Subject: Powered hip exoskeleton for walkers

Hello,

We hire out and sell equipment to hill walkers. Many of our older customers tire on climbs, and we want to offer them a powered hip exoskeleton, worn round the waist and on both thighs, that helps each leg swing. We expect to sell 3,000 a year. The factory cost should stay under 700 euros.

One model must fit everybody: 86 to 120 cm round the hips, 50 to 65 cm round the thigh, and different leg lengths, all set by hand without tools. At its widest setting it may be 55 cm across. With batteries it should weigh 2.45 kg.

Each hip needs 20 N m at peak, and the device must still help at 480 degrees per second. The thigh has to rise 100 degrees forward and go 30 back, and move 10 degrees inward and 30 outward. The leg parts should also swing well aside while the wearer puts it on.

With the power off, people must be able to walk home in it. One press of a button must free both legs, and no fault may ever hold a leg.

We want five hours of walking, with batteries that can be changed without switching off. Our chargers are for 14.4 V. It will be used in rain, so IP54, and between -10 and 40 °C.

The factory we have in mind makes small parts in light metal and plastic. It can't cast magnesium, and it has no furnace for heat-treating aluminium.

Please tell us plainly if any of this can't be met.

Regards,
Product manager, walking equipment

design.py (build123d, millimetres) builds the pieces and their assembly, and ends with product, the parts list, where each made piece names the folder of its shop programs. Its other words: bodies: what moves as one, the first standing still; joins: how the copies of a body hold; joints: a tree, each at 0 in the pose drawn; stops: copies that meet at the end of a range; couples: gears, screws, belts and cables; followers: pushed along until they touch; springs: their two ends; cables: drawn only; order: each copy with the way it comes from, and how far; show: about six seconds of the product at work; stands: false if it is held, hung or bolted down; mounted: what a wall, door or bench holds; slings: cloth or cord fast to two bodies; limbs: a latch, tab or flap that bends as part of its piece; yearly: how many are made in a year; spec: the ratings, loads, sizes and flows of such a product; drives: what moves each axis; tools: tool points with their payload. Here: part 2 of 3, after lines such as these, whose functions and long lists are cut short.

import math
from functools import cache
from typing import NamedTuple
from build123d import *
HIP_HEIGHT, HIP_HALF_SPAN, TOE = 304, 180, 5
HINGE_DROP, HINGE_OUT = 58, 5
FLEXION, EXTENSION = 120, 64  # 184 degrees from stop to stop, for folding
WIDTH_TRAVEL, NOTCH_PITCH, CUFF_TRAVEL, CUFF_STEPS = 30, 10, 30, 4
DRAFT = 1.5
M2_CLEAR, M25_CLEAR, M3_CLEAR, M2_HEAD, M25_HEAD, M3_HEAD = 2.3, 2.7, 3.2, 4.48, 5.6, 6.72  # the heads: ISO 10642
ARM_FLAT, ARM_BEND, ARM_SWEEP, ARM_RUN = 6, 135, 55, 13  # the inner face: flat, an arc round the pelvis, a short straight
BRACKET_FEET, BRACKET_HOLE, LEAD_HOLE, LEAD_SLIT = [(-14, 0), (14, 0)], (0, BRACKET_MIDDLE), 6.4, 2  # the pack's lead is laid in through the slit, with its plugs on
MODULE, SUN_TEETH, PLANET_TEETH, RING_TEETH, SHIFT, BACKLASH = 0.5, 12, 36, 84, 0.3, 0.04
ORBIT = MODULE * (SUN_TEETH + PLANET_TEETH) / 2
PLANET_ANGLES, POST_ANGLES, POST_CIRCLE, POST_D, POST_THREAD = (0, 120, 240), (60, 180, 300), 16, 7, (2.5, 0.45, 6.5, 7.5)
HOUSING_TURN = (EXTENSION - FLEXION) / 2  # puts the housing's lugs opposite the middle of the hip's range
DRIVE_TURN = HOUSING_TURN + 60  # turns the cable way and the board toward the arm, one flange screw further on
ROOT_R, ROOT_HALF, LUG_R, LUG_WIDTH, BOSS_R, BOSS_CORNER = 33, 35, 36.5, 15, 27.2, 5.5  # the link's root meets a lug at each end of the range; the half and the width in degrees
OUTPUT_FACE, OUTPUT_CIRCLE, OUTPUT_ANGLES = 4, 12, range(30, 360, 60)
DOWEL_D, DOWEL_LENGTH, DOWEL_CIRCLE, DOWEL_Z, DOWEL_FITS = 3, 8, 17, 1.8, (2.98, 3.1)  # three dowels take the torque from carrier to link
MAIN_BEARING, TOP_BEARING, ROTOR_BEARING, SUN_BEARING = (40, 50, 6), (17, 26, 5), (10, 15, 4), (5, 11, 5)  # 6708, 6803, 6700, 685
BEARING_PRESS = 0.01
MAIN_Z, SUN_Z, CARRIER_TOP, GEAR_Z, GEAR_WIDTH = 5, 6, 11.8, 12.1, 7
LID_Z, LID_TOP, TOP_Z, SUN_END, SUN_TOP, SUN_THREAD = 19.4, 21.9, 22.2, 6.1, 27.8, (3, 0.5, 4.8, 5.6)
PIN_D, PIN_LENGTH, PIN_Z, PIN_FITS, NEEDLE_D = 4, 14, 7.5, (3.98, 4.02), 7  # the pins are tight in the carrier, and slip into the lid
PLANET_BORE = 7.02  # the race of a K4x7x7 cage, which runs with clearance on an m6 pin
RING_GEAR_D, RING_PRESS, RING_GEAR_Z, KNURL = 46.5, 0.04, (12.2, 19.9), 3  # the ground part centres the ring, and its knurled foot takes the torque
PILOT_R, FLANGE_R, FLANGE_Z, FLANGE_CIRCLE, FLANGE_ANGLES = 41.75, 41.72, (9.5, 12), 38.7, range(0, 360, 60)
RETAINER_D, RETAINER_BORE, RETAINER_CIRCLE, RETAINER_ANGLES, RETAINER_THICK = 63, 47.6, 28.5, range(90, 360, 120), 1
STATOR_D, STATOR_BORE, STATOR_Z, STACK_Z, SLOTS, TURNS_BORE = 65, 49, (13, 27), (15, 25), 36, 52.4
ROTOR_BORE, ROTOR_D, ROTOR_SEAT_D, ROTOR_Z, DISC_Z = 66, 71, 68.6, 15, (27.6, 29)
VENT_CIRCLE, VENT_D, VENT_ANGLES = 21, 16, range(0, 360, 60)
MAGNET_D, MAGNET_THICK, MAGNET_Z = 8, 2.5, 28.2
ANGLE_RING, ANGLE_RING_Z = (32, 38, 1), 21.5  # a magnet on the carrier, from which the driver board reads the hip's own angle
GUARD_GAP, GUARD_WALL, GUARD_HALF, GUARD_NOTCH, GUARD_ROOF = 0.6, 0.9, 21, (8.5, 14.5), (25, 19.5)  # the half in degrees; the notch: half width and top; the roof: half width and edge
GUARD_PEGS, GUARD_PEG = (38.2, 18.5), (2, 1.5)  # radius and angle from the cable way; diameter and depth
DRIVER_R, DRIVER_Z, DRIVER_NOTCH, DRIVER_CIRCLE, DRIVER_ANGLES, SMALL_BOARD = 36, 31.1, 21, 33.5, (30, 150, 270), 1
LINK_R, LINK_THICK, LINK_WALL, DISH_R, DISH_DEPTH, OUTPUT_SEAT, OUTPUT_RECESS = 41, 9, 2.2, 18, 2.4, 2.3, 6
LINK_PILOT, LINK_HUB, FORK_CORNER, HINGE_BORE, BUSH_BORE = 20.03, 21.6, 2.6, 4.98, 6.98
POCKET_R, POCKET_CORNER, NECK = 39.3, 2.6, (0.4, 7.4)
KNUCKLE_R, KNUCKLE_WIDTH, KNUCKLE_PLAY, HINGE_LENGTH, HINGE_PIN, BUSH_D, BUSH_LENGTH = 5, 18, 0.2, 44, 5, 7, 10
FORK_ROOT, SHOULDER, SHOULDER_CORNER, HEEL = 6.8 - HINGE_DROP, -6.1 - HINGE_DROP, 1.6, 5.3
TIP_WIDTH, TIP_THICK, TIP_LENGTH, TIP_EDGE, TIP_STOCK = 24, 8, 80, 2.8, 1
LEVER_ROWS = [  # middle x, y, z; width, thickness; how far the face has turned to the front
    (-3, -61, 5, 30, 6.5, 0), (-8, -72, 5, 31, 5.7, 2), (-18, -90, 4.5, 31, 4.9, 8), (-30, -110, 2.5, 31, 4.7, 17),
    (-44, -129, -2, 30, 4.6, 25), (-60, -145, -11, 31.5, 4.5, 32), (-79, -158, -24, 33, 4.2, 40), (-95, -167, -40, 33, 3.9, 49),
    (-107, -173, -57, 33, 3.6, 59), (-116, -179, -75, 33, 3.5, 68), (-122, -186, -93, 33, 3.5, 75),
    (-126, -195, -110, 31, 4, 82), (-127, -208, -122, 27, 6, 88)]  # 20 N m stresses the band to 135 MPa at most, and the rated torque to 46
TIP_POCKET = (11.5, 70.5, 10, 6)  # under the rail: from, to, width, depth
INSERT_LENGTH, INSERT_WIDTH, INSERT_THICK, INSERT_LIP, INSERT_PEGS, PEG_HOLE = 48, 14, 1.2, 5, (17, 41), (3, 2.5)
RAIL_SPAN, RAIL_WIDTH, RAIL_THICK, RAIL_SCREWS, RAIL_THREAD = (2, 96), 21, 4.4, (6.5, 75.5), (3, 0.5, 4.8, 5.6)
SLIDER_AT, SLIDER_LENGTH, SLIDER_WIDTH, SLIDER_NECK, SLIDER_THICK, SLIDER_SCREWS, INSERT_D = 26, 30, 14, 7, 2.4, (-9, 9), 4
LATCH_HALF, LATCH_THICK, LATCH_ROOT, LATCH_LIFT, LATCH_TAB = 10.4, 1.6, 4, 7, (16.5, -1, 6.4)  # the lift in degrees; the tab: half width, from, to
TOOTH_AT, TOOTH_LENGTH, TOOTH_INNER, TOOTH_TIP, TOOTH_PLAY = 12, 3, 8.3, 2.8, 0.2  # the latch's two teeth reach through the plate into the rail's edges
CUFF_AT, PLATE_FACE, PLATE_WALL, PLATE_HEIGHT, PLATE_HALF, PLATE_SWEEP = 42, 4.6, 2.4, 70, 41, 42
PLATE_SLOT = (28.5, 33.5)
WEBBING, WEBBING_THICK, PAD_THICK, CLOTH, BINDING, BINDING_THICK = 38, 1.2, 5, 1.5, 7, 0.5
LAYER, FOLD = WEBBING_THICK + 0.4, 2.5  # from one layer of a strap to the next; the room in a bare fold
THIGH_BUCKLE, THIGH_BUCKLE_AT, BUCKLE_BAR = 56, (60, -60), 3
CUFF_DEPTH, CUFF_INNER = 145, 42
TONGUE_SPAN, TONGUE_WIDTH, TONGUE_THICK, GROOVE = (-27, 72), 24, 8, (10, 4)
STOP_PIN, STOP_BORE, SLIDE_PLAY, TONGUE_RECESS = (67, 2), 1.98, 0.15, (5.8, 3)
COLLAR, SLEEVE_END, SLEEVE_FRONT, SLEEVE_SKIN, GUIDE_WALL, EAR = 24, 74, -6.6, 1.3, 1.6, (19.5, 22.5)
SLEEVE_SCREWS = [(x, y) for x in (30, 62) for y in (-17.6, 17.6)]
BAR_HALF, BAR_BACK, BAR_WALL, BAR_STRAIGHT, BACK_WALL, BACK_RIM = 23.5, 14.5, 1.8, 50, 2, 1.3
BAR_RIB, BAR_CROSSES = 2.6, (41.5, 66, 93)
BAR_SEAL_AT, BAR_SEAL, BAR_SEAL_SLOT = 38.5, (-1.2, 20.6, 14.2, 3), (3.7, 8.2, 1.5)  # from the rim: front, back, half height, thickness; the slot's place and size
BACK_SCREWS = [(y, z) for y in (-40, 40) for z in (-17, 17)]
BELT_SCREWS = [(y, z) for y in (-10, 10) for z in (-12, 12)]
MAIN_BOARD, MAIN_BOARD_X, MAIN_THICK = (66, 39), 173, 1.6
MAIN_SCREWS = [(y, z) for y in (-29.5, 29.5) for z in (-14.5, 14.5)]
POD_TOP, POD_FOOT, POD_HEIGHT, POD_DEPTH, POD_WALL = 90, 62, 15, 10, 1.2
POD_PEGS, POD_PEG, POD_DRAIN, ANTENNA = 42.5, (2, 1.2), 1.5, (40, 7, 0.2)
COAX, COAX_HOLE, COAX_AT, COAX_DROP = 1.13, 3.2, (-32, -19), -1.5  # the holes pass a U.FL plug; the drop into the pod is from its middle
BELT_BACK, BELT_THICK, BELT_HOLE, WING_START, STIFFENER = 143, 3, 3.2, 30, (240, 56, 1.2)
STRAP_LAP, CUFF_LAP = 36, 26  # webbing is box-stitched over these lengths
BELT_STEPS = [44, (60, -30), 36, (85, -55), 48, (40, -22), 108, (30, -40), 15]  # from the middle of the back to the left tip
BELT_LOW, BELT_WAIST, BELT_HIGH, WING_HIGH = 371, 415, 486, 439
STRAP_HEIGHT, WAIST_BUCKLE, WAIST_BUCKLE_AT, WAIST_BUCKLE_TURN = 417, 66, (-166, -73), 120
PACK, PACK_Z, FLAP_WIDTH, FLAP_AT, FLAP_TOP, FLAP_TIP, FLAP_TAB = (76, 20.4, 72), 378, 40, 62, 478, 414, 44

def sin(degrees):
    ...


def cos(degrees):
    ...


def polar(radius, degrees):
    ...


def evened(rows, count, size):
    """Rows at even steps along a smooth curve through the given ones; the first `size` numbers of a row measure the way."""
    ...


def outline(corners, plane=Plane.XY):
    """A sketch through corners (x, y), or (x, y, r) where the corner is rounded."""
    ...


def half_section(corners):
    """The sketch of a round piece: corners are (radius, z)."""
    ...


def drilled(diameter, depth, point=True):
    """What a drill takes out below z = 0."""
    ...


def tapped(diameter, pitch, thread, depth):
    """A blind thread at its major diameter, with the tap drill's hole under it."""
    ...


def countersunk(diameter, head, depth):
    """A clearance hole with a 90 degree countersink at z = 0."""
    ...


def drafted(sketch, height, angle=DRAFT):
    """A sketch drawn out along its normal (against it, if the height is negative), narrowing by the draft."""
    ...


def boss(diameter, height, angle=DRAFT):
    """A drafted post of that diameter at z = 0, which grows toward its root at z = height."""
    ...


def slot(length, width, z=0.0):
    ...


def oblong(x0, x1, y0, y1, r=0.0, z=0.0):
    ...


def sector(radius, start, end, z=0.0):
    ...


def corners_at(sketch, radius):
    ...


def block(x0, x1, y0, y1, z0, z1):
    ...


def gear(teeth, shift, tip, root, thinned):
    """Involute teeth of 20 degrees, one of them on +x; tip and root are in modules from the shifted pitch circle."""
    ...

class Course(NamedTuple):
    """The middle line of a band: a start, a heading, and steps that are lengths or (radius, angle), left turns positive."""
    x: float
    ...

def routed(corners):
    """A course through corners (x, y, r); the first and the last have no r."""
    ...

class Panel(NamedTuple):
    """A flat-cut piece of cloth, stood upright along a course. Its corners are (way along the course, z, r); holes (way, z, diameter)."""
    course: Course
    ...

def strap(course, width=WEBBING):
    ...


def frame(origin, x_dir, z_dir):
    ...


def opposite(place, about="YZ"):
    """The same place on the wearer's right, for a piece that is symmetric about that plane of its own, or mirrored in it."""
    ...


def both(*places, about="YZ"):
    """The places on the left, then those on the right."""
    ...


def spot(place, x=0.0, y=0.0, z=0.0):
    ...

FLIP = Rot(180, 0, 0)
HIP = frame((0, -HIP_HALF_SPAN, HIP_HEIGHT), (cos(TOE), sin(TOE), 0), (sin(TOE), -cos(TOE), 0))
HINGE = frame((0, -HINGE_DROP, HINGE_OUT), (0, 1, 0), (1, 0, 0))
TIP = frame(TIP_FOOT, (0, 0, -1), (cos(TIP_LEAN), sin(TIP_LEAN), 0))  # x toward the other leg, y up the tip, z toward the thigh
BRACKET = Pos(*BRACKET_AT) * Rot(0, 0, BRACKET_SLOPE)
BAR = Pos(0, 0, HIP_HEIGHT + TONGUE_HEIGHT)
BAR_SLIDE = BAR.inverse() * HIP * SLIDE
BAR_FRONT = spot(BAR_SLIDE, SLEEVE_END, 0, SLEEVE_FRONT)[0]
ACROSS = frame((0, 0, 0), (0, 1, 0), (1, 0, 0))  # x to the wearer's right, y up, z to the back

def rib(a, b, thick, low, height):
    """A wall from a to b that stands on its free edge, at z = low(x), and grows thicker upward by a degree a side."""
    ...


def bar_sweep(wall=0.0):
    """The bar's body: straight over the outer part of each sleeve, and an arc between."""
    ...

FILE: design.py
@cache
def bar_inside():
    """All that lies in front of the bar's rim, or beyond its ends."""
    rim = [spot(BAR_SLIDE, x, 0, z)[:2] for x, z in ((SLEEVE_END, SLEEVE_FRONT), (COLLAR, SLEEVE_FRONT), (COLLAR, 200))]
    corners = [*rim, (0, rim[-1][1])]
    with BuildPart() as part:
        extrude(outline([*corners, *[(x, -y) for x, y in corners[::-1]]]), 100, both=True)
    return part.part


@cache
def bar_hollow():
    with BuildPart() as part:
        add(bar_sweep(BAR_WALL))
        for slide in both(BAR_SLIDE):
            seat = slide * block(-150, 150, -40, 40, -80, TONGUE_THICK / 2 + SLIDE_PLAY)
            hand = 1 if slide.position.Y < 0 else -1
            for x, y in SLEEVE_SCREWS:  # bosses for the sleeve, and ribs behind the tongue
                middle = spot(slide, hand * x, y, 7.5)
                add(ACROSS * Pos(middle[1], middle[2] + math.copysign(2.5, middle[2]), 190) * drafted(oblong(-5.6, 5.6, -6.3, 6.3, 3), -55) - seat, mode=Mode.SUBTRACT)
            for y in (-9, 9):
                ends = sorted(spot(slide, hand * x, y, 4)[1] for x in (COLLAR + 2, SLEEVE_END - 1))
                add(ACROSS * drafted(oblong(*ends, y - 1.5, y + 1.5, 0, 180), -45, 1) - seat, mode=Mode.SUBTRACT)
            for a, b in zip(BAR_CROSSES, BAR_CROSSES[1:]):  # crossed ribs for the torsion between the hips
                behind = lambda y: spot(slide, 0, 0, 3)[0] + (abs(slide.position.Y) - abs(y)) * cos(ARM_SWEEP + TOE) / sin(ARM_SWEEP + TOE)
                add([ACROSS * rib((-hand * a, z), (-hand * b, -z), BAR_RIB, behind, 25) - seat for z in (-17, 17)], mode=Mode.SUBTRACT)
        for y, z in BACK_SCREWS:
            add(ACROSS * Pos(y, z + math.copysign(3, z), BAR_FRONT + 29) * drafted(oblong(-3.9, 3.9, -7.9, 7.9, 3.4), -32, 1), mode=Mode.SUBTRACT)
        add([ACROSS * Pos(y, z, MAIN_BOARD_X) * boss(5.6, 12, 3) for y, z in MAIN_SCREWS], mode=Mode.SUBTRACT)
    return part.part


def bar_threads():
    return [*[(p, (2.5, 0.45, 6, 6.7)) for p in both(*[BAR_SLIDE * Pos(x, y, TONGUE_THICK / 2 + SLIDE_PLAY) * FLIP for x, y in SLEEVE_SCREWS])],
            *[(ACROSS * Pos(y, z, BAR_FRONT) * FLIP, (3, 0.5, 7, 8.5)) for y, z in BACK_SCREWS],
            *[(ACROSS * Pos(y, z, MAIN_BOARD_X) * FLIP, (2.5, 0.45, 4.2, 5)) for y, z in MAIN_SCREWS]]


def make_rear_bar():
    with BuildPart() as part:
        add(bar_sweep())
        add(bar_hollow(), mode=Mode.SUBTRACT)
        add(bar_inside(), mode=Mode.SUBTRACT)
        add([place * tapped(*thread) for place, thread in bar_threads()], mode=Mode.SUBTRACT)
    return part.part


BACK_HALF, BACK_FRONT, BELT_SEAT = BAR_HALF - 0.6, BELT_BACK + BELT_THICK / 2, BELT_BACK - BELT_THICK / 2
POD = Pos(0, -BACK_HALF, BACK_FRONT) * Rot(-1, 0, 0) * Pos(0, 0, 0.2 + POD_DEPTH / 2) * Rot(90, 0, 0)  # in the frame ACROSS, on the plate's drafted edge: y to the back, z down


def back_plate_outline(wall=0.0):
    half = -spot(BAR_SLIDE, SLEEVE_END, 0, SLEEVE_FRONT)[1] - 0.6 - wall
    return oblong(-half, half, wall - BACK_HALF, BACK_HALF - wall, 3 - wall, BACK_FRONT)


def back_plate_hollow():
    return drafted(back_plate_outline(BACK_RIM), BAR_FRONT - BACK_FRONT - BACK_WALL, 1)


def back_plate_countersinks():
    return [Pos(x, y, BAR_FRONT - BACK_WALL) * FLIP * countersunk(M3_CLEAR, M3_HEAD, BACK_WALL) for x, y in BACK_SCREWS]


def back_plate_threads():
    return [(Pos(x, y, BELT_SEAT) * FLIP, (3, 0.5, 7.5, 8.5)) for x, y in BELT_SCREWS]


def pod_pegs():
    return [POD * Pos(x, 0) for x in (-POD_PEGS, POD_PEGS)]


def coax_holes():
    """Through the plate's wall, where a grommet seals it, and through its rim into the pod."""
    return [Pos(*COAX_AT, BAR_FRONT), POD * Pos(COAX_AT[0], COAX_DROP)]


def back_plate_casting():
    with BuildPart() as part:
        add(drafted(back_plate_outline(), BAR_FRONT - BACK_FRONT, 1))
        add([back_plate_hollow(), *back_plate_countersinks()], mode=Mode.SUBTRACT)
        add([Pos(x, y, BELT_SEAT) * boss(6, BAR_FRONT - BELT_SEAT - 1, 1) for x, y in BELT_SCREWS])  # they stand forward between the belt's wings
        room = back_plate_outline(BACK_RIM / 2).bounding_box()
        lines = [*{((x, room.min.Y), (x, room.max.Y)) for x, y in BELT_SCREWS}, *{((room.min.X, y), (room.max.X, y)) for x, y in BELT_SCREWS}]
        add([rib(a, b, BACK_RIM, lambda x: BACK_FRONT + 3, BAR_FRONT - BACK_FRONT - 4) for a, b in lines])
    return part.part


def make_back_plate():
    """Closes the bar's middle to a box, with countersunk screws that carry its shear, and holds the belt. It is drawn in the frame ACROSS."""
    with BuildPart() as part:
        add(back_plate_casting())
        add([place * tapped(*thread) for place, thread in back_plate_threads()], mode=Mode.SUBTRACT)
        add([place * drilled(POD_PEG[0], BACK_RIM + 0.6) for place in pod_pegs()], mode=Mode.SUBTRACT)
        add([place * drilled(COAX_HOLE, BACK_WALL + 0.3) for place in coax_holes()], mode=Mode.SUBTRACT)
    return part.part


def pod_shell(top, foot, wall=0.0):
    half, height = POD_DEPTH / 2 - wall, POD_HEIGHT - wall
    ends = [oblong(-top / 2, top / 2, -half, half, 2), oblong(-foot / 2, foot / 2, height * sin(DRAFT) - half, half - height * sin(DRAFT), 2, height)]
    return Solid.make_loft([end.outer_wire() for end in ends], True)


def pod_hollow():
    return pod_shell(2 * POD_PEGS - 3, POD_FOOT - 2, POD_WALL) + Pos(0, 0, POD_HEIGHT) * FLIP * boss(POD_DRAIN, POD_WALL + 0.1)


def make_antenna_pod():
    """A plastic cup under the back plate, which holds the radio's antenna outside the metal."""
    r, height = POD_PEG[0] / 2 - 0.05, POD_PEG[1]
    with BuildPart() as part:
        add(pod_shell(POD_TOP, POD_FOOT))
        fillet(part.faces().sort_by(Axis.Z)[-1].edges(), 1.5)
        add(pod_hollow(), mode=Mode.SUBTRACT)
        add([Pos(x, 0, -height) * boss(2 * r - 0.1, height) for x in (-POD_PEGS, POD_PEGS)])
    return part.part


def bar_seal_corners():
    front, back, half, _ = BAR_SEAL
    return [(front, -half, 1), (back, 0.7 - half, 1), (back, half - 0.7, 1), (front, half, 1)]


def make_bar_seal():
    """Shuts the main board's room between two bosses of the bar. It is threaded on the harness, which slides in its slot when the width is set."""
    with BuildPart() as part:
        with BuildSketch():
            add(outline(bar_seal_corners()))
            with Locations((BAR_SEAL_SLOT[0], 0)):
                SlotOverall(*BAR_SEAL_SLOT[1:], rotation=90, mode=Mode.SUBTRACT)
        extrude(amount=BAR_SEAL[3])
    return part.part


def make_main_board():
    with BuildPart() as part:
        with BuildSketch():
            RectangleRounded(*MAIN_BOARD, 2)
            with Locations(MAIN_SCREWS):
                Circle(M25_CLEAR / 2, mode=Mode.SUBTRACT)
        extrude(amount=MAIN_THICK)
    return part.part


# ================================================================ hip drive
def housing_profile():
    """The gear housing: seats for two bearings and the ring gear inside, a flange to the arm, and outside a seat and a shoulder for the stator's laminations."""
    main, top, seat = MAIN_BEARING[1] / 2, TOP_BEARING[1] / 2, STATOR_BORE / 2 - 0.04
    ring, shoulder, ceiling, roof = RING_GEAR_D / 2, MAIN_Z + MAIN_BEARING[2], TOP_Z + 0.8, TOP_Z + TOP_BEARING[2]
    bore = [(main + 0.3, MAIN_Z), (main, MAIN_Z + 0.3), (main, shoulder), (ring + 0.3, shoulder), (ring, shoulder + 0.3), (ring, RING_GEAR_Z[1]),
            (ring - 1, RING_GEAR_Z[1]), (ring - 1, ceiling), (top + 0.4, ceiling), (top, ceiling + 0.4), (top, roof)]
    motor_side = [(top + 1.6, roof), (top + 3, ceiling + 1.4), (seat - 0.5, ceiling + 1.4), (seat, ceiling + 0.9), (seat, STACK_Z[0]), (main + 0.5, STACK_Z[0]),
                  (main + 0.5, FLANGE_Z[1] + 0.8), (main + 1.3, FLANGE_Z[1]), (FLANGE_R - 0.3, FLANGE_Z[1]), (FLANGE_R, FLANGE_Z[1] - 0.3), (FLANGE_R, FLANGE_Z[0])]
    link_side = [(LUG_R, FLANGE_Z[0]), (LUG_R, MAIN_Z)]
    return bore, motor_side, link_side


def housing_boss():
    """What the mill leaves round the main bearing: a lobe for each of the retainer's screws, and the hip's two stop lugs, which bear 600 N at 20 N m."""
    flank = 180 - ROOT_HALF - (FLEXION + EXTENSION) / 2
    with BuildSketch() as sketch:
        with Locations(Rot(0, 0, RETAINER_ANGLES[0])):
            Circle(BOSS_R)
        with Locations([polar(RETAINER_CIRCLE, a) for a in RETAINER_ANGLES]):
            Circle(2.8)
        add([sector(LUG_R, 90 - flank, 90 - flank + LUG_WIDTH), sector(LUG_R, 90 + flank - LUG_WIDTH, 90 + flank)])
        fillet(corners_at(sketch, BOSS_R), BOSS_CORNER)
    return sketch.sketch.face()


def guard_pegs():
    """Holes for the wire guard, at the cable way of either hip."""
    radius, angle = GUARD_PEGS
    return [Pos(*polar(radius, 90 + side * (DRIVE_TURN - HOUSING_TURN) + a), FLANGE_Z[1]) for side in (1, -1) for a in (-angle, angle)]


def make_gear_housing():
    with BuildPart() as part:
        revolve(half_section(sum(housing_profile(), [])))
        extrude(Pos(0, 0, MAIN_Z) * (Face(Wire.make_circle(LUG_R + 1)) - housing_boss()), FLANGE_Z[0] - MAIN_Z, dir=(0, 0, 1), mode=Mode.SUBTRACT)
        add([Pos(*polar(FLANGE_CIRCLE, a), FLANGE_Z[0]) * FLIP * countersunk(M25_CLEAR, M25_HEAD, 4) for a in FLANGE_ANGLES], mode=Mode.SUBTRACT)
        with Locations([(*polar(RETAINER_CIRCLE, a), FLANGE_Z[1]) for a in RETAINER_ANGLES]):
            Cylinder(1.25, 20, mode=Mode.SUBTRACT)
        add([place * drilled(*GUARD_PEG) for place in guard_pegs()], mode=Mode.SUBTRACT)
    return part.part


def guard_room(wall=0.0):
    """The rotor's room under the wire guard, or with the wall its outside."""
    r, foot, roof = ROTOR_D / 2 + GUARD_GAP + wall, FLANGE_Z[1], DISC_Z[1] + GUARD_GAP + wall
    return Solid.revolve(half_section([(0, foot), (r + (roof - foot) * sin(0.6), foot), (r, roof, GUARD_GAP + wall), (0, roof)]), 360, Axis.Z)


def make_wire_guard():
    """Stands between the rotor and all wires: they lie in a channel outside its wall and over its roof, and the notch holds the motor's leads down on the flange."""
    outer, foot, roof = ROTOR_D / 2 + GUARD_GAP + GUARD_WALL, FLANGE_Z[1], DISC_Z[1] + GUARD_GAP
    with BuildPart() as part:
        add(guard_room(GUARD_WALL))
        extrude(sector(50, 90 - GUARD_HALF, 90 + GUARD_HALF), DRIVER_Z, mode=Mode.INTERSECT)
        add(block(-50, 50, -1, GUARD_ROOF[1] + 1, 0, DRIVER_Z), mode=Mode.SUBTRACT)
        with BuildSketch(Plane.XY.offset(roof)):
            Circle(ROTOR_D / 2 - 0.4)
            add(oblong(-GUARD_ROOF[0], GUARD_ROOF[0], GUARD_ROOF[1], 50, 1.5), mode=Mode.INTERSECT)
        extrude(amount=GUARD_WALL)
        for side in (1, -1):  # the channel's cheeks, each on a foot with a peg
            with Locations(Rot(0, 0, 90 + side * GUARD_PEGS[1])):
                add(drafted(oblong(outer - 0.8, GUARD_PEGS[0] + 1.3, -0.8, 0.8, 0, foot), DISC_Z[0] - foot, 1))
                add(drafted(oblong(outer - 0.4, GUARD_PEGS[0] + 1.5, -1.4, 1.4, 0, foot), 1.2, 2))
                add(Pos(GUARD_PEGS[0], 0, foot + 0.2 - GUARD_PEG[1]) * boss(GUARD_PEG[0] - 0.15, GUARD_PEG[1] - 0.2))
        add([guard_room(), guard_notch()], mode=Mode.SUBTRACT)
    return part.part


def guard_notch():
    return drafted(oblong(-GUARD_NOTCH[0], GUARD_NOTCH[0], 30, 42, 0, FLANGE_Z[1]), GUARD_NOTCH[1] - FLANGE_Z[1], 5)


def make_bearing_retainer():
    with BuildPart() as part:
        with BuildSketch():
            Circle(RETAINER_D / 2)
            Circle(RETAINER_BORE / 2, mode=Mode.SUBTRACT)
            with Locations([polar(RETAINER_CIRCLE, a) for a in RETAINER_ANGLES]):
                Circle(M25_CLEAR / 2, mode=Mode.SUBTRACT)
        extrude(amount=RETAINER_THICK)
    return part.part


def sun_teeth(thinned=BACKLASH, tip=1.0, root=1.25):
    return gear(SUN_TEETH, SHIFT, tip, root, thinned)


def ring_gaps():
    return gear(RING_TEETH, -SHIFT, 1.25, 1, -BACKLASH).rotate(Axis.Z, 180 / RING_TEETH)


def hub_spline():
    """The sun's teeth run on into the rotor hub as a spline."""
    return sun_teeth(-0.02, 1.1, 1.1)


def make_ring_gear():
    r, (low, high) = (RING_GEAR_D + RING_PRESS) / 2, RING_GEAR_Z
    with BuildPart() as part:
        revolve(half_section([(0, low), (r, low), (r, high - 0.4), (r - 0.4, high), (0, high)]))
        extrude(ring_gaps(), high + 1, dir=(0, 0, 1), mode=Mode.SUBTRACT)
    return part.part


def make_planet_gear():
    with BuildPart() as part:
        extrude(gear(PLANET_TEETH, -SHIFT, 1, 1.25, BACKLASH), GEAR_WIDTH, dir=(0, 0, 1))
        Hole(PLANET_BORE / 2)
    return part.part


def make_sun_gear():
    r, shoulder = SUN_BEARING[0] / 2, SUN_Z + SUN_BEARING[2]
    with BuildPart() as part:
        extrude(Pos(0, 0, shoulder) * sun_teeth(), SUN_TOP - shoulder, dir=(0, 0, 1))
        revolve(half_section([(0, SUN_END), (r - 0.3, SUN_END), (r, SUN_END + 0.3), (r, shoulder), (0, shoulder)]))
        add(Pos(0, 0, SUN_END) * FLIP * tapped(*SUN_THREAD), mode=Mode.SUBTRACT)
    return part.part


def carrier_profile():
    r, shoulder, bore = (MAIN_BEARING[0] + BEARING_PRESS) / 2, MAIN_Z + MAIN_BEARING[2], (SUN_BEARING[1] - BEARING_PRESS) / 2
    outside = [(r - 0.3, OUTPUT_FACE), (r, OUTPUT_FACE + 0.3), (r, shoulder), (r + 1.2, shoulder), (r + 1.2, CARRIER_TOP - 0.1)]
    inside = [(bore + 0.3, OUTPUT_FACE), (bore, OUTPUT_FACE + 0.3), (bore, SUN_Z + SUN_BEARING[2]), (round(bore, 1) - 1, SUN_Z + SUN_BEARING[2]), (round(bore, 1) - 1, CARRIER_TOP)]
    return outside, inside


def make_planet_carrier():
    """The output: a hub in the main bearing, with three posts for the lid between the planets."""
    outside, inside = carrier_profile()
    with BuildPart() as part:
        revolve(half_section([*outside, (outside[-1][0], CARRIER_TOP), *inside[::-1]]))
        with BuildSketch(Plane.XY.offset(CARRIER_TOP)):
            with Locations([polar(POST_CIRCLE, a) for a in POST_ANGLES]):
                Circle(POST_D / 2)
        extrude(amount=LID_Z - CARRIER_TOP)
        add([Pos(*polar(POST_CIRCLE, a), LID_Z) * tapped(*POST_THREAD) for a in POST_ANGLES], mode=Mode.SUBTRACT)
        with Locations([(*polar(ORBIT, a), CARRIER_TOP) for a in PLANET_ANGLES]):
            Hole(PIN_FITS[0] / 2)
        with Locations([(*polar(DOWEL_CIRCLE, a), CARRIER_TOP) for a in PLANET_ANGLES]):
            Hole(DOWEL_FITS[0] / 2)
        with Locations([(*polar(OUTPUT_CIRCLE, a), CARRIER_TOP) for a in OUTPUT_ANGLES]):
            Hole(1.5)
    return part.part


def lid_profile():
    r, bore, top = (TOP_BEARING[0] + BEARING_PRESS) / 2, (ROTOR_BEARING[1] - BEARING_PRESS) / 2, TOP_Z + TOP_BEARING[2]
    pilot = ANGLE_RING[0] / 2 - 0.05
    outside = [(r - 0.3, top), (r, top - 0.3), (r, TOP_Z), (r + 1, TOP_Z), (r + 1, LID_TOP), (pilot, LID_TOP), (pilot, ANGLE_RING_Z),
               (POST_CIRCLE + 3.7, ANGLE_RING_Z), (POST_CIRCLE + 3.7, LID_Z)]
    inside = [(bore + 0.3, top), (bore, top - 0.3), (bore, TOP_Z), (round(bore, 1) - 1, TOP_Z), (round(bore, 1) - 1, LID_Z)]
    return outside, inside


LID_COUNTERSINK = M25_HEAD + 2 * (LID_TOP - ANGLE_RING_Z)  # the heads lie under the angle ring


def make_carrier_lid():
    outside, inside = lid_profile()
    with BuildPart() as part:
        revolve(half_section([*outside, *inside[::-1]]))
        add([Pos(*polar(POST_CIRCLE, a), LID_TOP) * countersunk(M25_CLEAR, LID_COUNTERSINK, 4) for a in POST_ANGLES], mode=Mode.SUBTRACT)
        with Locations([(*polar(ORBIT, a), LID_Z) for a in PLANET_ANGLES]):
            Cylinder(PIN_FITS[1] / 2, 2 * (TOP_Z - LID_Z), mode=Mode.SUBTRACT)
    return part.part


def rotor_hub_profile():
    r, rim, shoulder, top = ROTOR_BEARING[0] / 2, ROTOR_SEAT_D / 2 - 0.02, TOP_Z + ROTOR_BEARING[2], MAGNET_Z + MAGNET_THICK - 0.5
    under = [(r - 0.3, TOP_Z), (r, TOP_Z + 0.3), (r, shoulder), (r + 0.8, shoulder), (r + 0.8, DISC_Z[0]), (rim - 0.3, DISC_Z[0]), (rim, DISC_Z[0] + 0.3), (rim, DISC_Z[1])]
    over = [(r + 3, DISC_Z[1]), (r + 1.8, top), (MAGNET_D / 2 + 0.025, top), (MAGNET_D / 2 + 0.025, MAGNET_Z)]
    return under, over


def make_rotor_hub():
    under, over = rotor_hub_profile()
    with BuildPart() as part:
        revolve(half_section([(0, TOP_Z), *under, *over, (0, MAGNET_Z)]))
        extrude(hub_spline(), DRIVER_Z, dir=(0, 0, 1), mode=Mode.SUBTRACT)
        with Locations([(*polar(VENT_CIRCLE, a), DISC_Z[1]) for a in VENT_ANGLES]):
            Hole(VENT_D / 2)
    return part.part


def make_stator():
    """Bought: the lamination stack with its slot mouths, and the end turns on both sides."""
    r, bore = STATOR_D / 2, STATOR_BORE / 2
    turns = lambda stack, end: [(TURNS_BORE / 2, stack), (TURNS_BORE / 2, end, 1.2), (r - 1.2, end, 1.2), (r - 1.2, stack)]
    with BuildPart() as part:
        revolve(half_section([(bore, STACK_Z[0], 0.3), *turns(STACK_Z[0], STATOR_Z[0]), (r, STACK_Z[0]), (r, STACK_Z[1]), *turns(STACK_Z[1], STATOR_Z[1])[::-1], (bore, STACK_Z[1])]))
        with BuildSketch(Plane.XY.offset(STACK_Z[0])):
            with PolarLocations(r, SLOTS):
                Rectangle(2, 1.2)
        extrude(amount=STACK_Z[1] - STACK_Z[0], mode=Mode.SUBTRACT)
    return part.part


def make_rotor():
    """Bought: a steel yoke with 42 magnets."""
    r, bore, seat = ROTOR_D / 2, ROTOR_BORE / 2, ROTOR_SEAT_D / 2
    with BuildPart() as part:
        revolve(half_section([(bore, ROTOR_Z), (r, ROTOR_Z), (r, DISC_Z[1]), (seat, DISC_Z[1]), (seat, DISC_Z[0]), (bore, DISC_Z[0])]))
        with BuildSketch(Plane.XY.offset(ROTOR_Z)):
            with PolarLocations(bore, 42):
                Rectangle(2.4, 0.8)
        extrude(amount=STACK_Z[1] - STACK_Z[0], mode=Mode.SUBTRACT)
    return part.part


def make_driver_board():
    with BuildPart() as part:
        with BuildSketch():
            Circle(DRIVER_R)
            with Locations((0, DRIVER_NOTCH + 10)):  # the flat that the wires and the motor's plug come round
                Rectangle(2 * DRIVER_R, 20, mode=Mode.SUBTRACT)
            with Locations([polar(DRIVER_CIRCLE, a) for a in DRIVER_ANGLES]):
                Circle(1.1, mode=Mode.SUBTRACT)
        extrude(amount=SMALL_BOARD)
    return part.part


# ================================================================ output link, lever and cuff
@cache
def link_forging():
    """The link as it leaves the dies, which part at the hinge's axis."""
    r, half = LINK_R, HINGE_LENGTH / 2
    with BuildPart() as part:
        revolve(half_section([(0, 0), (r - 0.3, 0, 2.5), (r, HINGE_OUT), (r - 0.3, LINK_THICK), (ROOT_R - 1, LINK_THICK), (ROOT_R - 5, MAIN_Z + 1), (0, MAIN_Z + 1)]))
        side = [(22, -32), (15, -45, 14), (half - 1, -HINGE_DROP + 1)]
        neck = outline([*[(-x, *rest) for x, *rest in side], *side[::-1]], Plane.XY.offset(HINGE_OUT))
        add([drafted(neck, z - HINGE_OUT, 4) for z in NECK])
        for x in (-14.5, 14.5):  # heels that stop the lever's swing inward
            add(drafted(oblong(x - 3.5, x + 3.5, -HINGE_DROP - HEEL, 3 - HINGE_DROP, 0, HINGE_OUT), 0.3 - HINGE_OUT, 3))
        barrel = [(0, -half), (KNUCKLE_R - 1, 0.3 - half), (KNUCKLE_R, 1.5 - half)]
        add(HINGE * Solid.revolve(half_section([*barrel, *[(x, -z) for x, z in barrel[::-1]]]), 360, Axis.Z))
        dish = (DISH_R**2 + DISH_DEPTH**2) / (2 * DISH_DEPTH)
        with Locations((0, 0, DISH_DEPTH - dish)):
            Sphere(dish, mode=Mode.SUBTRACT, rotation=(90, 0, 0))
    return part.part


def link_pocket():
    """The room for the gear housing's boss and lugs. It leaves the neck a solid root, whose flanks meet the lugs."""
    with BuildSketch() as sketch:
        with Locations(Rot(0, 0, 270)):
            Circle(POCKET_R)
        add(sector(LINK_R, 270 - ROOT_HALF, 270 + ROOT_HALF) - Face(Wire.make_circle(ROOT_R)), mode=Mode.SUBTRACT)
        fillet(corners_at(sketch, POCKET_R), POCKET_CORNER)
    return sketch.sketch.face()


def make_output_link():
    with BuildPart() as part:
        add(link_forging())
        extrude(Pos(0, 0, MAIN_Z) * link_pocket(), LINK_THICK, dir=(0, 0, 1), mode=Mode.SUBTRACT)
        extrude(Pos(0, 0, LINK_WALL) * (link_pocket() - Face(Wire.make_circle(LINK_HUB))), LINK_THICK, dir=(0, 0, 1), mode=Mode.SUBTRACT)
        with Locations((0, 0, OUTPUT_FACE + 5)):  # pilot on the carrier; the rim round it clamps the main bearing's inner ring
            Cylinder(LINK_PILOT, 10, mode=Mode.SUBTRACT)
        with Locations([Pos(*polar(OUTPUT_CIRCLE, a)) * FLIP for a in OUTPUT_ANGLES]):
            CounterBoreHole(M3_CLEAR / 2, OUTPUT_RECESS / 2, OUTPUT_SEAT)
        add([Pos(*polar(DOWEL_CIRCLE, a), OUTPUT_FACE) * drilled(DOWEL_FITS[1], OUTPUT_FACE - DOWEL_Z + 0.3, False) for a in PLANET_ANGLES], mode=Mode.SUBTRACT)
        fork = KNUCKLE_WIDTH / 2 + KNUCKLE_PLAY
        extrude(oblong(-fork, fork, -70, FORK_ROOT, FORK_CORNER), 12, both=True, mode=Mode.SUBTRACT)
        with Locations(HINGE):
            Cylinder(BUSH_BORE / 2, HINGE_LENGTH + 2, mode=Mode.SUBTRACT)
    return part.part


@cache
def lever_forging():
    """The band, which starts flat beside the thigh and twists a quarter turn, with its straight tip and the stock for the knuckle."""
    forged = TIP_THICK + TIP_STOCK
    tip_rows = [(*spot(TIP, 0, y, TIP_STOCK - forged / 2), TIP_WIDTH, forged, 90) for y in (TIP_LENGTH, TIP_LENGTH - 10)]
    rows, sections = evened(LEVER_ROWS + tip_rows, 30, 3), []
    tip = TIP * frame((0, 0, TIP_STOCK - forged / 2), (1, 0, 0), (0, -1, 0))
    for k, (x, y, z, width, thick, turn) in enumerate(rows[:-1]):
        along = (Vector(rows[k + 1][:3]) - Vector(rows[k - 1][:3])).normalized() if k else Vector(0, -1, 0)
        across = along.cross(Vector(-sin(turn), 0, cos(turn))) * -1
        sections.append(frame((x, y, z), across, along) * oblong(-width / 2, width / 2, -thick / 2, thick / 2, min(0.45 * thick, TIP_EDGE)))
    section = oblong(-TIP_WIDTH / 2, TIP_WIDTH / 2, -forged / 2, forged / 2, TIP_EDGE)
    sections.append(tip * Pos(0, 0, 10 - TIP_LENGTH) * section)
    with BuildPart() as foot:
        extrude(Pos(0, 0, -INSERT_THICK) * section, 10 + INSERT_THICK - TIP_LENGTH)
        fillet(foot.faces().sort_by(Axis.Z)[-1].edges(), TIP_EDGE - 0.4)
    with BuildPart() as part:
        add(Solid.make_loft([s.outer_wire() for s in sections]))
        add(tip * foot.part)
        r = KNUCKLE_R
        add(HINGE * Solid.revolve(half_section([(0, -21.5), (r, -21.5, r - 1), (r, 14, r - 1), (0, 14)]), 360, Axis.Z))
    return part.part


def tip_pocket():
    start, end, width, _ = TIP_POCKET
    return Pos(0, (start + end) / 2) * Rot(0, 0, 90) * slot(end - start, width)


@cache
def make_lever_left():
    with BuildPart() as part:
        add(lever_forging())
        for side in (1, -1):  # the shoulders beside the knuckle
            near, far = side * KNUCKLE_WIDTH / 2, side * 40
            extrude(outline([(near, SHOULDER, SHOULDER_CORNER), (far, SHOULDER), (far, -40), (near, -40)]), 20, both=True, mode=Mode.SUBTRACT)
        add(TIP * block(-30, 30, -5, RAIL_SPAN[1] + 1, 0, 5), mode=Mode.SUBTRACT)  # the rail's seat, on which the slider runs
        with Locations(HINGE):
            Cylinder(HINGE_BORE / 2, HINGE_LENGTH, mode=Mode.SUBTRACT)
        add([TIP * Pos(0, y) * tapped(*RAIL_THREAD) for y in RAIL_SCREWS], mode=Mode.SUBTRACT)
        extrude(TIP * tip_pocket(), -TIP_POCKET[3], mode=Mode.SUBTRACT)
        add([TIP * Pos(0, y, -TIP_THICK) * FLIP * drilled(*PEG_HOLE) for y in INSERT_PEGS], mode=Mode.SUBTRACT)
    return part.part


def make_lever_right():
    return mirror(make_lever_left(), Plane.YZ)


def make_tip_insert():
    """Lies on the front of the lever's tip, and wraps round its end."""
    half, thick, r = INSERT_WIDTH / 2, INSERT_THICK, TIP_EDGE - 0.3
    side = [(0, -thick, thick), (INSERT_LENGTH, -thick), (INSERT_LENGTH, 0), (thick, 0, r), (thick - 0.1, INSERT_LIP), (0.1, INSERT_LIP), (0, 0.1)]
    plan = outline([(-half, -1), (half, -1), (half, INSERT_LENGTH, 4), (-half, INSERT_LENGTH, 4)])
    with BuildPart() as part:
        extrude(outline(side, Plane.YZ), half, both=True)
        add(drafted(plan, -thick, 5) + drafted(plan, INSERT_LIP), mode=Mode.INTERSECT)
        for y in INSERT_PEGS:
            add(Pos(0, y) * Solid.revolve(half_section([(0, 0), (1.4, 0), (1.4, 2.5), (1.1, 3), (0, 3)]), 360, Axis.Z))
    return part.part


def rail_room(width, height):
    low = SLIDER_AT - SLIDER_LENGTH / 2
    return Solid.extrude(oblong(-width / 2 - 0.2, width / 2 + 0.2, low, low + SLIDER_LENGTH + CUFF_TRAVEL + 0.1, 1), (0, 0, height))


def tooth_room(side, y, z, below=0.0):
    """The outline of the room for one of the latch's teeth, which swings down a little as it lifts."""
    return oblong(*sorted((side * (TOOTH_INNER - TOOTH_PLAY), side * (LATCH_HALF + 2 * TOOTH_PLAY))), y - TOOTH_LENGTH / 2 - below, y + TOOTH_LENGTH / 2 + TOOTH_PLAY, 0, z)

def make_cuff_rail():
    """A hood on the back of the lever's tip: the slider runs under it, the ends of its slot are the stops, and its edges are notched for the latch."""
    half = RAIL_WIDTH / 2
    with BuildPart() as part:
        add(drafted(oblong(-half, half, *RAIL_SPAN, 3), RAIL_THICK))
        add([rail_room(SLIDER_WIDTH, SLIDER_THICK + 0.2), rail_room(SLIDER_NECK, RAIL_THICK)], mode=Mode.SUBTRACT)
        add(drafted(oblong(2 - half, half - 2, TIP_LENGTH, RAIL_SPAN[1] - 2, 1), SLIDER_THICK), mode=Mode.SUBTRACT)
        notches = [tooth_room(side, TOOTH_AT + k * CUFF_TRAVEL / CUFF_STEPS, RAIL_THICK) for side in (1, -1) for k in range(CUFF_STEPS + 1)]
        add([drafted(notch, TOOTH_TIP - TOOTH_PLAY - RAIL_THICK, 1) for notch in notches], mode=Mode.SUBTRACT)
        add([Pos(0, y, RAIL_THICK - 0.3) * countersunk(3.2, 6.8, 5) for y in RAIL_SCREWS], mode=Mode.SUBTRACT)
    return part.part


def make_cuff_slider():
    half = SLIDER_LENGTH / 2
    with BuildPart() as part:
        extrude(oblong(-SLIDER_WIDTH / 2, SLIDER_WIDTH / 2, -half, half, 1.2, 0.1), SLIDER_THICK)
        extrude(oblong(-SLIDER_NECK / 2, SLIDER_NECK / 2, -half, half, 1.2, SLIDER_THICK), PLATE_FACE - SLIDER_THICK)
        with Locations([(0, y) for y in SLIDER_SCREWS]):
            Hole(INSERT_D / 2)
    return part.part


def plate_course():
    """The middle of the thigh plate's wall, from the outer wing to the inner one."""
    x, wing = PLATE_FACE + PLATE_WALL / 2, 60
    return routed([(x + wing * sin(PLATE_SWEEP), -15 - wing * cos(PLATE_SWEEP)), (x, -15, 11), (x, 15, 11), (x + wing * sin(PLATE_SWEEP), 15 + wing * cos(PLATE_SWEEP))])


def make_thigh_plate():
    middle = SLIDER_AT - CUFF_AT
    with BuildPart() as part:
        extrude(plate_course().sketch(PLATE_WALL), PLATE_HEIGHT, both=True)
        extrude(ACROSS * oblong(-PLATE_HALF, PLATE_HALF, -PLATE_HEIGHT / 2, PLATE_HEIGHT / 2, 8), 60, mode=Mode.INTERSECT)
        for y0, y1 in (PLATE_SLOT, (-PLATE_SLOT[1], -PLATE_SLOT[0])):  # slots for 38 mm webbing
            extrude(ACROSS * oblong(y0, y1, -WEBBING / 2 - 1, WEBBING / 2 + 1, 1), 60, mode=Mode.SUBTRACT)
        for side in (1, -1):  # windows, which take the cuff's push along the rail straight from the latch's teeth
            extrude(ACROSS * tooth_room(side, TOOTH_AT - CUFF_AT, 0, TOOTH_PLAY), 20, mode=Mode.SUBTRACT)
        with Locations([ACROSS * Pos(0, middle + y) for y in SLIDER_SCREWS]):
            Cylinder(M3_CLEAR / 2, 20, mode=Mode.SUBTRACT)
    return part.part


LATCH_Z, LATCH_SCREW = PLATE_FACE + PLATE_WALL, SLIDER_AT + SLIDER_SCREWS[1]


def make_cuff_latch():
    """A leaf under the plate's upper screw, drawn in the frame TIP. Its square teeth lock the height; a push on the buttons beside the rail lifts them out."""
    (wide, low, high), half, ends = LATCH_TAB, LATCH_HALF, (TOOTH_AT - TOOTH_LENGTH / 2, TOOTH_AT + TOOTH_LENGTH / 2)
    side = [(wide, low, 2), (wide, high, 1), (half, high, 0.5), (half, LATCH_SCREW + 5, 3)]
    flank = [(ends[0], LATCH_Z), (ends[0] + 0.6, TOOTH_TIP), (ends[1], TOOTH_TIP), (ends[1], LATCH_Z)]
    with BuildPart() as part:
        extrude(outline([*side, *[(-x, y, r) for x, y, r in side[::-1]]], Plane.XY.offset(LATCH_Z)), LATCH_THICK)
        for hand in (1, -1):
            tooth = drafted(oblong(*sorted((hand * TOOTH_INNER, hand * half)), *ends, 0, LATCH_Z), TOOTH_TIP - LATCH_Z, 0.6)
            add(tooth & Solid.extrude(outline(flank, Plane.YZ.offset(-wide)), (2 * wide, 0, 0)))
            add(drafted(oblong(*sorted((hand * (RAIL_WIDTH / 2 + 1), hand * (wide - 0.3))), low + 0.3, high - 0.3, 1.7, LATCH_Z), -3, 3))
        for y, diameter in zip(SLIDER_SCREWS, (6.6, M3_CLEAR)):  # the lower screw's head stands in the leaf
            with Locations((0, SLIDER_AT + y, LATCH_Z + LATCH_THICK)):
                Hole(diameter / 2)
    return part.part


# ================================================================ belt, pads and straps
HALF_BELT = Course(BELT_BACK, 0, -90, BELT_STEPS)
BELT = Course(*HALF_BELT.back().at(0), [*HALF_BELT.back().steps[:-1], 2 * BELT_STEPS[0], *[(s[0], -s[1]) if isinstance(s, tuple) else s for s in BELT_STEPS[1:]]])
BELT_MIDDLE = HALF_BELT.length()  # BELT runs from the left tip round the back to the right tip; the wearer is on its left
POUCH_REAR, POUCH_FRONT = HALF_BELT.length(6), HALF_BELT.length(7)
POUCH = HALF_BELT.place(POUCH_REAR, BELT_THICK / 2)  # x forward along the belt, y outward
BRACKET_BASE = (HIP.inverse() * HALF_BELT.place(HALF_BELT.length(4), (BELT_THICK + BINDING_THICK) / 2 + 0.02)).position.Z
POUCH_DEPTH = CLOTH + PACK[1] + 0.2


def mirrored(corners, middle):
    """An outline that is symmetric about middle, from its right half given bottom to top."""
    return [*[(middle + x, z, r) for x, z, r in corners], *[(middle - x, z, r) for x, z, r in corners[::-1]]]


def belt_holes():
    """Way from the middle, z and diameter: for a key to reach the screws of the side bracket."""
    start = HALF_BELT.place(HALF_BELT.length(4))
    feet = [(start.inverse() * HIP * BRACKET * Pos(x, y)).position for x, y in BRACKET_FEET]
    return [(HALF_BELT.length(4) + p.X, p.Z, 7) for p in feet]


def belt_panel():
    """The left wing; its rear end slides between the stiffener and the back plate."""
    corners = [(WING_START, BELT_WAIST, 0), (140, BELT_WAIST, 120), (215, 391, 120), (POUCH_REAR, BELT_LOW, 40), (BELT_MIDDLE - 6, BELT_LOW + 2, 20),
               (BELT_MIDDLE - 6, WING_HIGH - 2, 14), (POUCH_FRONT, WING_HIGH + 3, 100), (POUCH_REAR, 468, 300), (120, BELT_HIGH, 300), (WING_START, BELT_HIGH, 0)]
    return Panel(HALF_BELT, BELT_THICK, corners, belt_holes())


def belt_binding_panel():
    return belt_panel().edging(1, belt_panel().corners)


def lining(thick, under=0.0):
    """The course of a layer that lies inside the belt, on others of that thickness, and the way along it to the middle of the back."""
    course = BELT.beside((BELT_THICK + thick) / 2 + under)
    return course, course.length() / 2


def belt_screw_holes(middle, diameter):
    return [(middle + y, BAR.position.Z + z, diameter) for y, z in BELT_SCREWS]


def stiffener_panel():
    """Faced with hook tape, which each wing overlaps by 49 at the least, and which isn't drawn"""
    (length, height, thick), low = STIFFENER, BELT_WAIST + BINDING
    course, middle = lining(thick)
    return Panel(course, thick, mirrored([(length / 2, low, 16), (length / 2, low + height, 16)], middle), belt_screw_holes(middle, BELT_HOLE))


def lumbar_pad_panel():
    course, middle = lining(PAD_THICK, STIFFENER[2])
    return Panel(course, PAD_THICK, mirrored([(122, BELT_WAIST + 2, 24), (126, 496, 30), (84, 523, 90)], middle), belt_screw_holes(middle, 8))


def hip_pad_panel(side):
    """It sticks to the wing's lining with hook tape, and comes off for washing and for the key to a bracket screw."""
    course, middle = lining(PAD_THICK)
    corners = [(214, 346, 22), (356, 382, 18), (356, 434, 18), (214, 454, 22)]
    return Panel(course, PAD_THICK, [(middle + side * s, z, r) for s, z, r in corners][::side])


def pouch_panel():
    """The pouch's front, sewn to the belt along both flanges, the front one over the waist strap; drawn in the frame POUCH."""
    small, large, slant, flange = 3, 9, 75, 6
    rise = (POUCH_DEPTH - (small + large) * (1 - cos(slant))) / sin(slant)
    face = BELT_STEPS[6] - 2 * (flange + (small + large) * sin(slant) + rise * cos(slant))
    course = Course(0, CLOTH / 2, 0, [flange, (small, slant), rise, (large, -slant), face, (large, -slant), rise - WEBBING_THICK / 2 / sin(slant), (small, slant), flange])
    end = course.length()
    corners = [(0, BELT_LOW, 4), (end, BELT_LOW - 2, 24), (end, WING_HIGH, 4), (end - 28, WING_HIGH + 2, 40), (26, 464, 40), (0, 466, 4)]
    return Panel(course, CLOTH, corners)


def pouch_binding_panel():
    """Its ends meet on the rear flange."""
    return pouch_panel().edging(1, [(0, 400, 0), *pouch_panel().corners, (0, 403, 0)])


def flap_panel():
    """Rises from the belt behind the pack, and folds down over the pouch: x outward, y up."""
    out = POUCH_DEPTH + 1.5 * CLOTH
    course = routed([(CLOTH / 2, 424), (CLOTH / 2, FLAP_TOP, 7), (out, FLAP_TOP - 4, 12), (out, FLAP_TIP - 2)])
    end, half = course.length(), FLAP_WIDTH / 2
    return Panel(course, CLOTH, [(0, -half, 2), (end - 14, -half, 5), (end, 0, 6), (end - 14, half, 5), (0, half, 2)])


def flap_tab_panel():
    """The stitched tab on the flap's end."""
    flap, left = flap_panel(), (CLOTH + BINDING_THICK) / 2
    end, half = flap.course.length(), FLAP_WIDTH / 2 - 1
    corners = [(0, -half, 1), (FLAP_TAB - 14.5, -half, 4), (FLAP_TAB - 1.3, 0, 5), (FLAP_TAB - 14.5, half, 4), (0, half, 1)]
    return Panel(flap.course.between(end - FLAP_TAB, end).beside(left), BINDING_THICK, corners)


def loop_panel():
    """A loop for the shoulder straps, sewn to both faces of the belt: x outward, y up from its top."""
    r = (BELT_THICK + WEBBING_THICK) / 2 + BINDING_THICK / 2
    return strap(Course(r, -34, 90, [34 - r, (r, 180), 34 - r]), 15)


BAR_OFFSET = (BUCKLE_BAR + WEBBING_THICK) / 2 + 0.05  # from a strap to the middle of the bar that it goes round
STRAP_OUT = WEBBING_THICK / 2  # a waist strap starts on the belt itself, inside the pouch
ADJUSTER = POUCH * Pos(BELT_STEPS[6] + 21, STRAP_OUT, STRAP_HEIGHT)
WAIST = Location((*WAIST_BUCKLE_AT, STRAP_HEIGHT), WAIST_BUCKLE_TURN)


def waist_course(side):
    """From its lap on the belt to a bar of the buckle; side -1 is the wearer's left. The right strap lies round its wing's tip."""
    pouch = POUCH if side < 0 else opposite(POUCH, "XZ")
    on_pouch = lambda ahead: spot(pouch, BELT_STEPS[6] + ahead, -side * STRAP_OUT)[:2]
    (ahead, bend), (end, lead) = ((39, 14), (0, -19)) if side < 0 else ((12.9, 32.4), (WAIST_BUCKLE - 5, 19))
    return routed([on_pouch(-STRAP_LAP), (*on_pouch(ahead), bend), (*spot(WAIST, end + lead)[:2], 10), spot(WAIST, end)[:2]])


RIGHT_ADJUSTER = waist_course(1).place(waist_course(1).length(2) + 28, 0, STRAP_HEIGHT) * FLIP


def waist_strap_panel(side):
    """Its spare goes back through the adjuster; the right one's, for a waist of 1350, is then folded over it."""
    course = waist_course(side)
    if side < 0:
        return strap(course.doubled(1, BUCKLE_BAR + 0.1, course.length() - STRAP_LAP - 6))
    spare = course.length() - course.length(2) - 20
    return strap(course.doubled(-1, BUCKLE_BAR + 0.1, spare).doubled(1, BUCKLE_BAR + 0.1, 66, reach=32))


def wing(side, along, out=0.0):
    """A point of the thigh plate's wing: so far from the bend, and so far out of the wall's middle."""
    x = PLATE_FACE + PLATE_WALL / 2
    return x + along * sin(PLATE_SWEEP) - out * cos(PLATE_SWEEP), side * (15 + along * cos(PLATE_SWEEP) + out * sin(PLATE_SWEEP))


def cuff_corners(side):
    """Where a thigh strap starts, on the bar beside the plate's slot."""
    out = (PLATE_WALL + WEBBING_THICK) / 2 + 0.05
    return wing(side, (PLATE_SLOT[1] - 15) / cos(PLATE_SWEEP) - 1, out), out


def front_strap_panel():
    """Folded to a Z: both ends lie on its middle, and the stitches go through all three layers."""
    start, out = cuff_corners(-1)
    bend = wing(-1, (-THIGH_BUCKLE_AT[1] - 15 - out * sin(PLATE_SWEEP)) / cos(PLATE_SWEEP), out)
    course = routed([start, (*bend, 8), THIGH_BUCKLE_AT])
    return strap(course.back().doubled(-1, PLATE_WALL + 0.1, CUFF_LAP, reach=12).back().doubled(-1, BUCKLE_BAR + 0.1, CUFF_LAP, reach=3))


def rear_strap_course():
    start, out = cuff_corners(1)
    x, y = THIGH_BUCKLE_AT
    return routed([(x + THIGH_BUCKLE - 5, y), (CUFF_DEPTH, y, 23), (CUFF_DEPTH, CUFF_INNER, 42), (*wing(1, 50, out), 6), start])


def rear_strap_panel():
    """Drawn at its tightest: the spare, for a thigh of 750, lies twice round the back, and its end stands off."""
    course = rear_strap_course()
    spare = course.length(5) - 12
    course = course.doubled(1, PLATE_WALL + 0.1, CUFF_LAP, reach=12).back().doubled(1, BUCKLE_BAR + 0.1, spare).doubled(-1, FOLD, spare - 24)
    return strap(course._replace(steps=[*course.steps, 22]))


def rear_pad_panel():
    course = rear_strap_course().beside((WEBBING_THICK + PAD_THICK) / 2)
    course = Course(*course.at(-16), [16 + course.steps[0], *course.steps[1:]])
    end = course.length(5) - 14
    return Panel(course, PAD_THICK, [(0, -43, 18), (end / 2, -49, 400), (end, -43, 18), (end, 43, 18), (end / 2, 49, 400), (0, 43, 18)])


def rear_pad_binding_panel():
    """Its ends meet on the pad's outer edge."""
    return rear_pad_panel().edging(1, [(0, -1.5, 0), *rear_pad_panel().corners, (0, 1.5, 0)])


def front_pad_panel():
    """It leaves the latch room to lift, and has holes for the key to the plate's screws."""
    inside = -(PLATE_WALL + PAD_THICK) / 2 - WEBBING_THICK
    x = LATCH_Z + LATCH_THICK + 2.3 + PAD_THICK / 2
    bend = (x - wing(1, 0, inside)[0]) / sin(PLATE_SWEEP)
    course = routed([wing(-1, 46, inside), (*wing(-1, bend, inside), 24), (*wing(1, bend, inside), 24), wing(1, 46, inside)])
    end, half = course.length(), PLATE_HEIGHT / 2 + 3
    return Panel(course, PAD_THICK, [(0, -half, 20), (end, -half, 20), (end, half, 20), (0, half, 20)], [(end / 2, SLIDER_AT - CUFF_AT + y, 7) for y in SLIDER_SCREWS])


def sewn(panel):
    with BuildPart() as part:
        add(panel.solid())
    return part.part


def make_belt_left():
    return sewn(belt_panel())


def make_belt_right():
    return mirror(make_belt_left(), Plane.YZ)


def make_belt_binding_left():
    return sewn(belt_binding_panel())


def make_belt_binding_right():
    return mirror(make_belt_binding_left(), Plane.YZ)


def make_lumbar_pad():
    return sewn(lumbar_pad_panel())


def make_hip_pad_left():
    return sewn(hip_pad_panel(-1))


def make_hip_pad_right():
    return sewn(hip_pad_panel(1))


def make_pouch_left():
    return sewn(pouch_panel())


def make_pouch_right():
    return mirror(make_pouch_left(), Plane.YZ)


def make_pouch_binding_left():
    return sewn(pouch_binding_panel())


def make_pouch_binding_right():
    return mirror(make_pouch_binding_left(), Plane.YZ)


def pouch_floor_corners():
    return [(-32, 0, 1), (32, 0, 1), (32, POUCH_DEPTH, 1), (-32, POUCH_DEPTH, 1)]


def make_pouch_floor():
    with BuildPart() as part:
        extrude(outline(pouch_floor_corners()), CLOTH)
    return part.part


def make_pouch_flap():
    return sewn(flap_panel())


def make_flap_tab():
    return sewn(flap_tab_panel())


def make_strap_loop():
    return sewn(loop_panel())


def make_waist_strap_left():
    return sewn(waist_strap_panel(-1))


def make_waist_strap_right():
    return sewn(waist_strap_panel(1))


def make_front_thigh_strap():
    return sewn(front_strap_panel())


def make_rear_thigh_strap():
    return sewn(rear_strap_panel())


def make_front_thigh_pad():
    return sewn(front_pad_panel())


def make_rear_thigh_pad():
    return sewn(rear_pad_panel())


def make_thigh_pad_binding():
    return sewn(rear_pad_binding_panel())


def make_belt_stiffener():
    return sewn(stiffener_panel())


# ================================================================ bought parts
def tube(bore, diameter, length):
    with BuildPart() as part:
        revolve(half_section([(bore / 2, 0), (diameter / 2, 0), (diameter / 2, length), (bore / 2, length)]))
    return part.part


def pin(diameter, length):
    r, edge = diameter / 2, diameter / 10
    with BuildPart() as part:
        revolve(half_section([(0, 0), (r - edge, 0), (r, edge), (r, length - edge), (r - edge, length), (0, length)]))
    return part.part


def bearing(bore, diameter, width):
    """Inner and outer ring of a sealed ball bearing; balls and seals count to the outer one."""
    inner, outer = bore / 2, diameter / 2
    land, lip = inner + 0.31 * (outer - inner), outer - 0.27 * (outer - inner)
    with BuildPart() as part:
        revolve(half_section([(land + 0.05, 0.3), (lip, 0.3), (lip, 0), (outer, 0, 0.2), (outer, width, 0.2), (lip, width), (lip, width - 0.3), (land + 0.05, width - 0.3)]))
    with BuildPart() as ring:
        revolve(half_section([(inner, 0, 0.2), (land, 0), (land, width), (inner, width, 0.2)]))
    return ring.part, part.part


def screw(kind, diameter, length):
    """A screw on z = 0, with its shank along -z."""
    r = diameter / 2
    head, high = {"socket": {3: (5.5, 3)}, "button": {2.5: (4.7, 1.4), 3: (5.7, 1.65)}, "pan": {2: (4, 1.6), 2.2: (4.2, 1.8)},
                  "countersunk": {2: (4.48, 0), 2.5: (5.6, 0), 3: (6.72, 0)}}[kind][diameter]
    top = {"socket": [(head / 2, 0), (head / 2, high - 0.3), (head / 2 - 0.3, high)], "countersunk": [(head / 2, 0)],
           "button": [(head / 2, 0), (head / 2, 0.2), (0.4 * head, 0.6 * high), (0.22 * head, high)],
           "pan": [(head / 2, 0), (head / 2, 0.45 * high), (0.3 * head, high)]}[kind]
    neck = (r, r - head / 2) if kind == "countersunk" else (r, 0)
    with BuildPart() as part:
        revolve(half_section([(0, -length), (0.78 * r, -length), (r, 0.12 * diameter - length), neck, *top, (0, high)]))
        with BuildSketch(Plane.XY.offset(high)):
            if kind == "pan":
                Rectangle(0.5 * head, 0.14 * head)
                Rectangle(0.14 * head, 0.5 * head)
            else:
                RegularPolygon(0.2 * head, 6)
        extrude(amount=-0.35 * diameter, mode=Mode.SUBTRACT)
    return part.part


def threaded_insert():
    with BuildPart() as part:
        revolve(half_section([(1.5, 0), (1.5, -4), (INSERT_D / 2, -4), (INSERT_D / 2, 0)]))
    return part.part


def grommet(hole, wall, wire, count):
    """Sits in a hole of a wall, and grips so many wires side by side; its split isn't drawn"""
    neck, lip = hole / 2, hole / 2 + 0.7
    with BuildPart() as part:
        revolve(half_section([(0, 1), (lip, 1), (lip, 0), (neck, 0), (neck, -wall), (lip - 0.2, -wall), (neck - 0.3, -wall - 1.4), (0, -wall - 1.4)]))
        with BuildSketch():
            Circle(wire / 2 - 0.05) if count == 1 else SlotOverall(count * wire - 0.1, wire - 0.1, rotation=90)
        extrude(amount=4, both=True, mode=Mode.SUBTRACT)
    return part.part


def buckle(length):
    """Socket and plug of an adjustable side-release buckle for 38 mm webbing: x from the socket's bar, y out of the strap."""
    half, slot_half, joint, end = WEBBING / 2 + 4, WEBBING / 2 + 0.75, 0.68 * length - 2.5, length - 5
    inner, outer, scallop = -WEBBING_THICK / 2, 7.4, joint - 15
    flat = lambda y: Plane.XZ.offset(-y)
    bar = lambda x: Solid.make_cylinder(BUCKLE_BAR / 2, 2 * half - 2, Plane((x, BAR_OFFSET, 1 - half)))
    with BuildPart() as socket:
        extrude(outline([(-2.5, -half, 4), (joint, -half, 1.5), (joint, half, 1.5), (-2.5, half, 4)], flat(outer)), outer - inner)
        fillet(socket.faces().sort_by(Axis.Y)[-1].edges(), 1.2)
        add(block(-3, 6, -2, 9, -slot_half, slot_half), mode=Mode.SUBTRACT)
        add(block(9, joint, inner + 1.5, outer - 1.5, 2 - half, half - 2), mode=Mode.SUBTRACT)
        with BuildSketch(flat(outer)):
            with Locations((scallop, half + 3), (scallop, -half - 3)):
                Circle(9.5)
        extrude(amount=outer - inner, mode=Mode.SUBTRACT)
        add(bar(0))
    with BuildPart() as plug:
        extrude(outline([(joint + 0.2, -half, 1.5), (end + 2.5, -half, 4), (end + 2.5, half, 4), (joint + 0.2, half, 1.5)], flat(outer)), outer - inner)
        fillet(plug.faces().sort_by(Axis.Y)[-1].edges(), 1.2)
        add(block(end - 6, end + 3, -2, 9, -slot_half, slot_half), mode=Mode.SUBTRACT)
        add([bar(end), block(12, joint + 1, inner + 1.7, outer - 1.7, -3, 3)])
        for side in (1, -1):
            prong = [(joint + 1, 15), (joint + 1, 18), (scallop + 7, 18), (scallop + 7, half - 1), (scallop - 2, half - 1), (scallop - 8, 15)]
            extrude(outline([(x, side * z) for x, z in prong], flat(outer - 1.7)), outer - inner - 3.4)
    return socket.part, plug.part
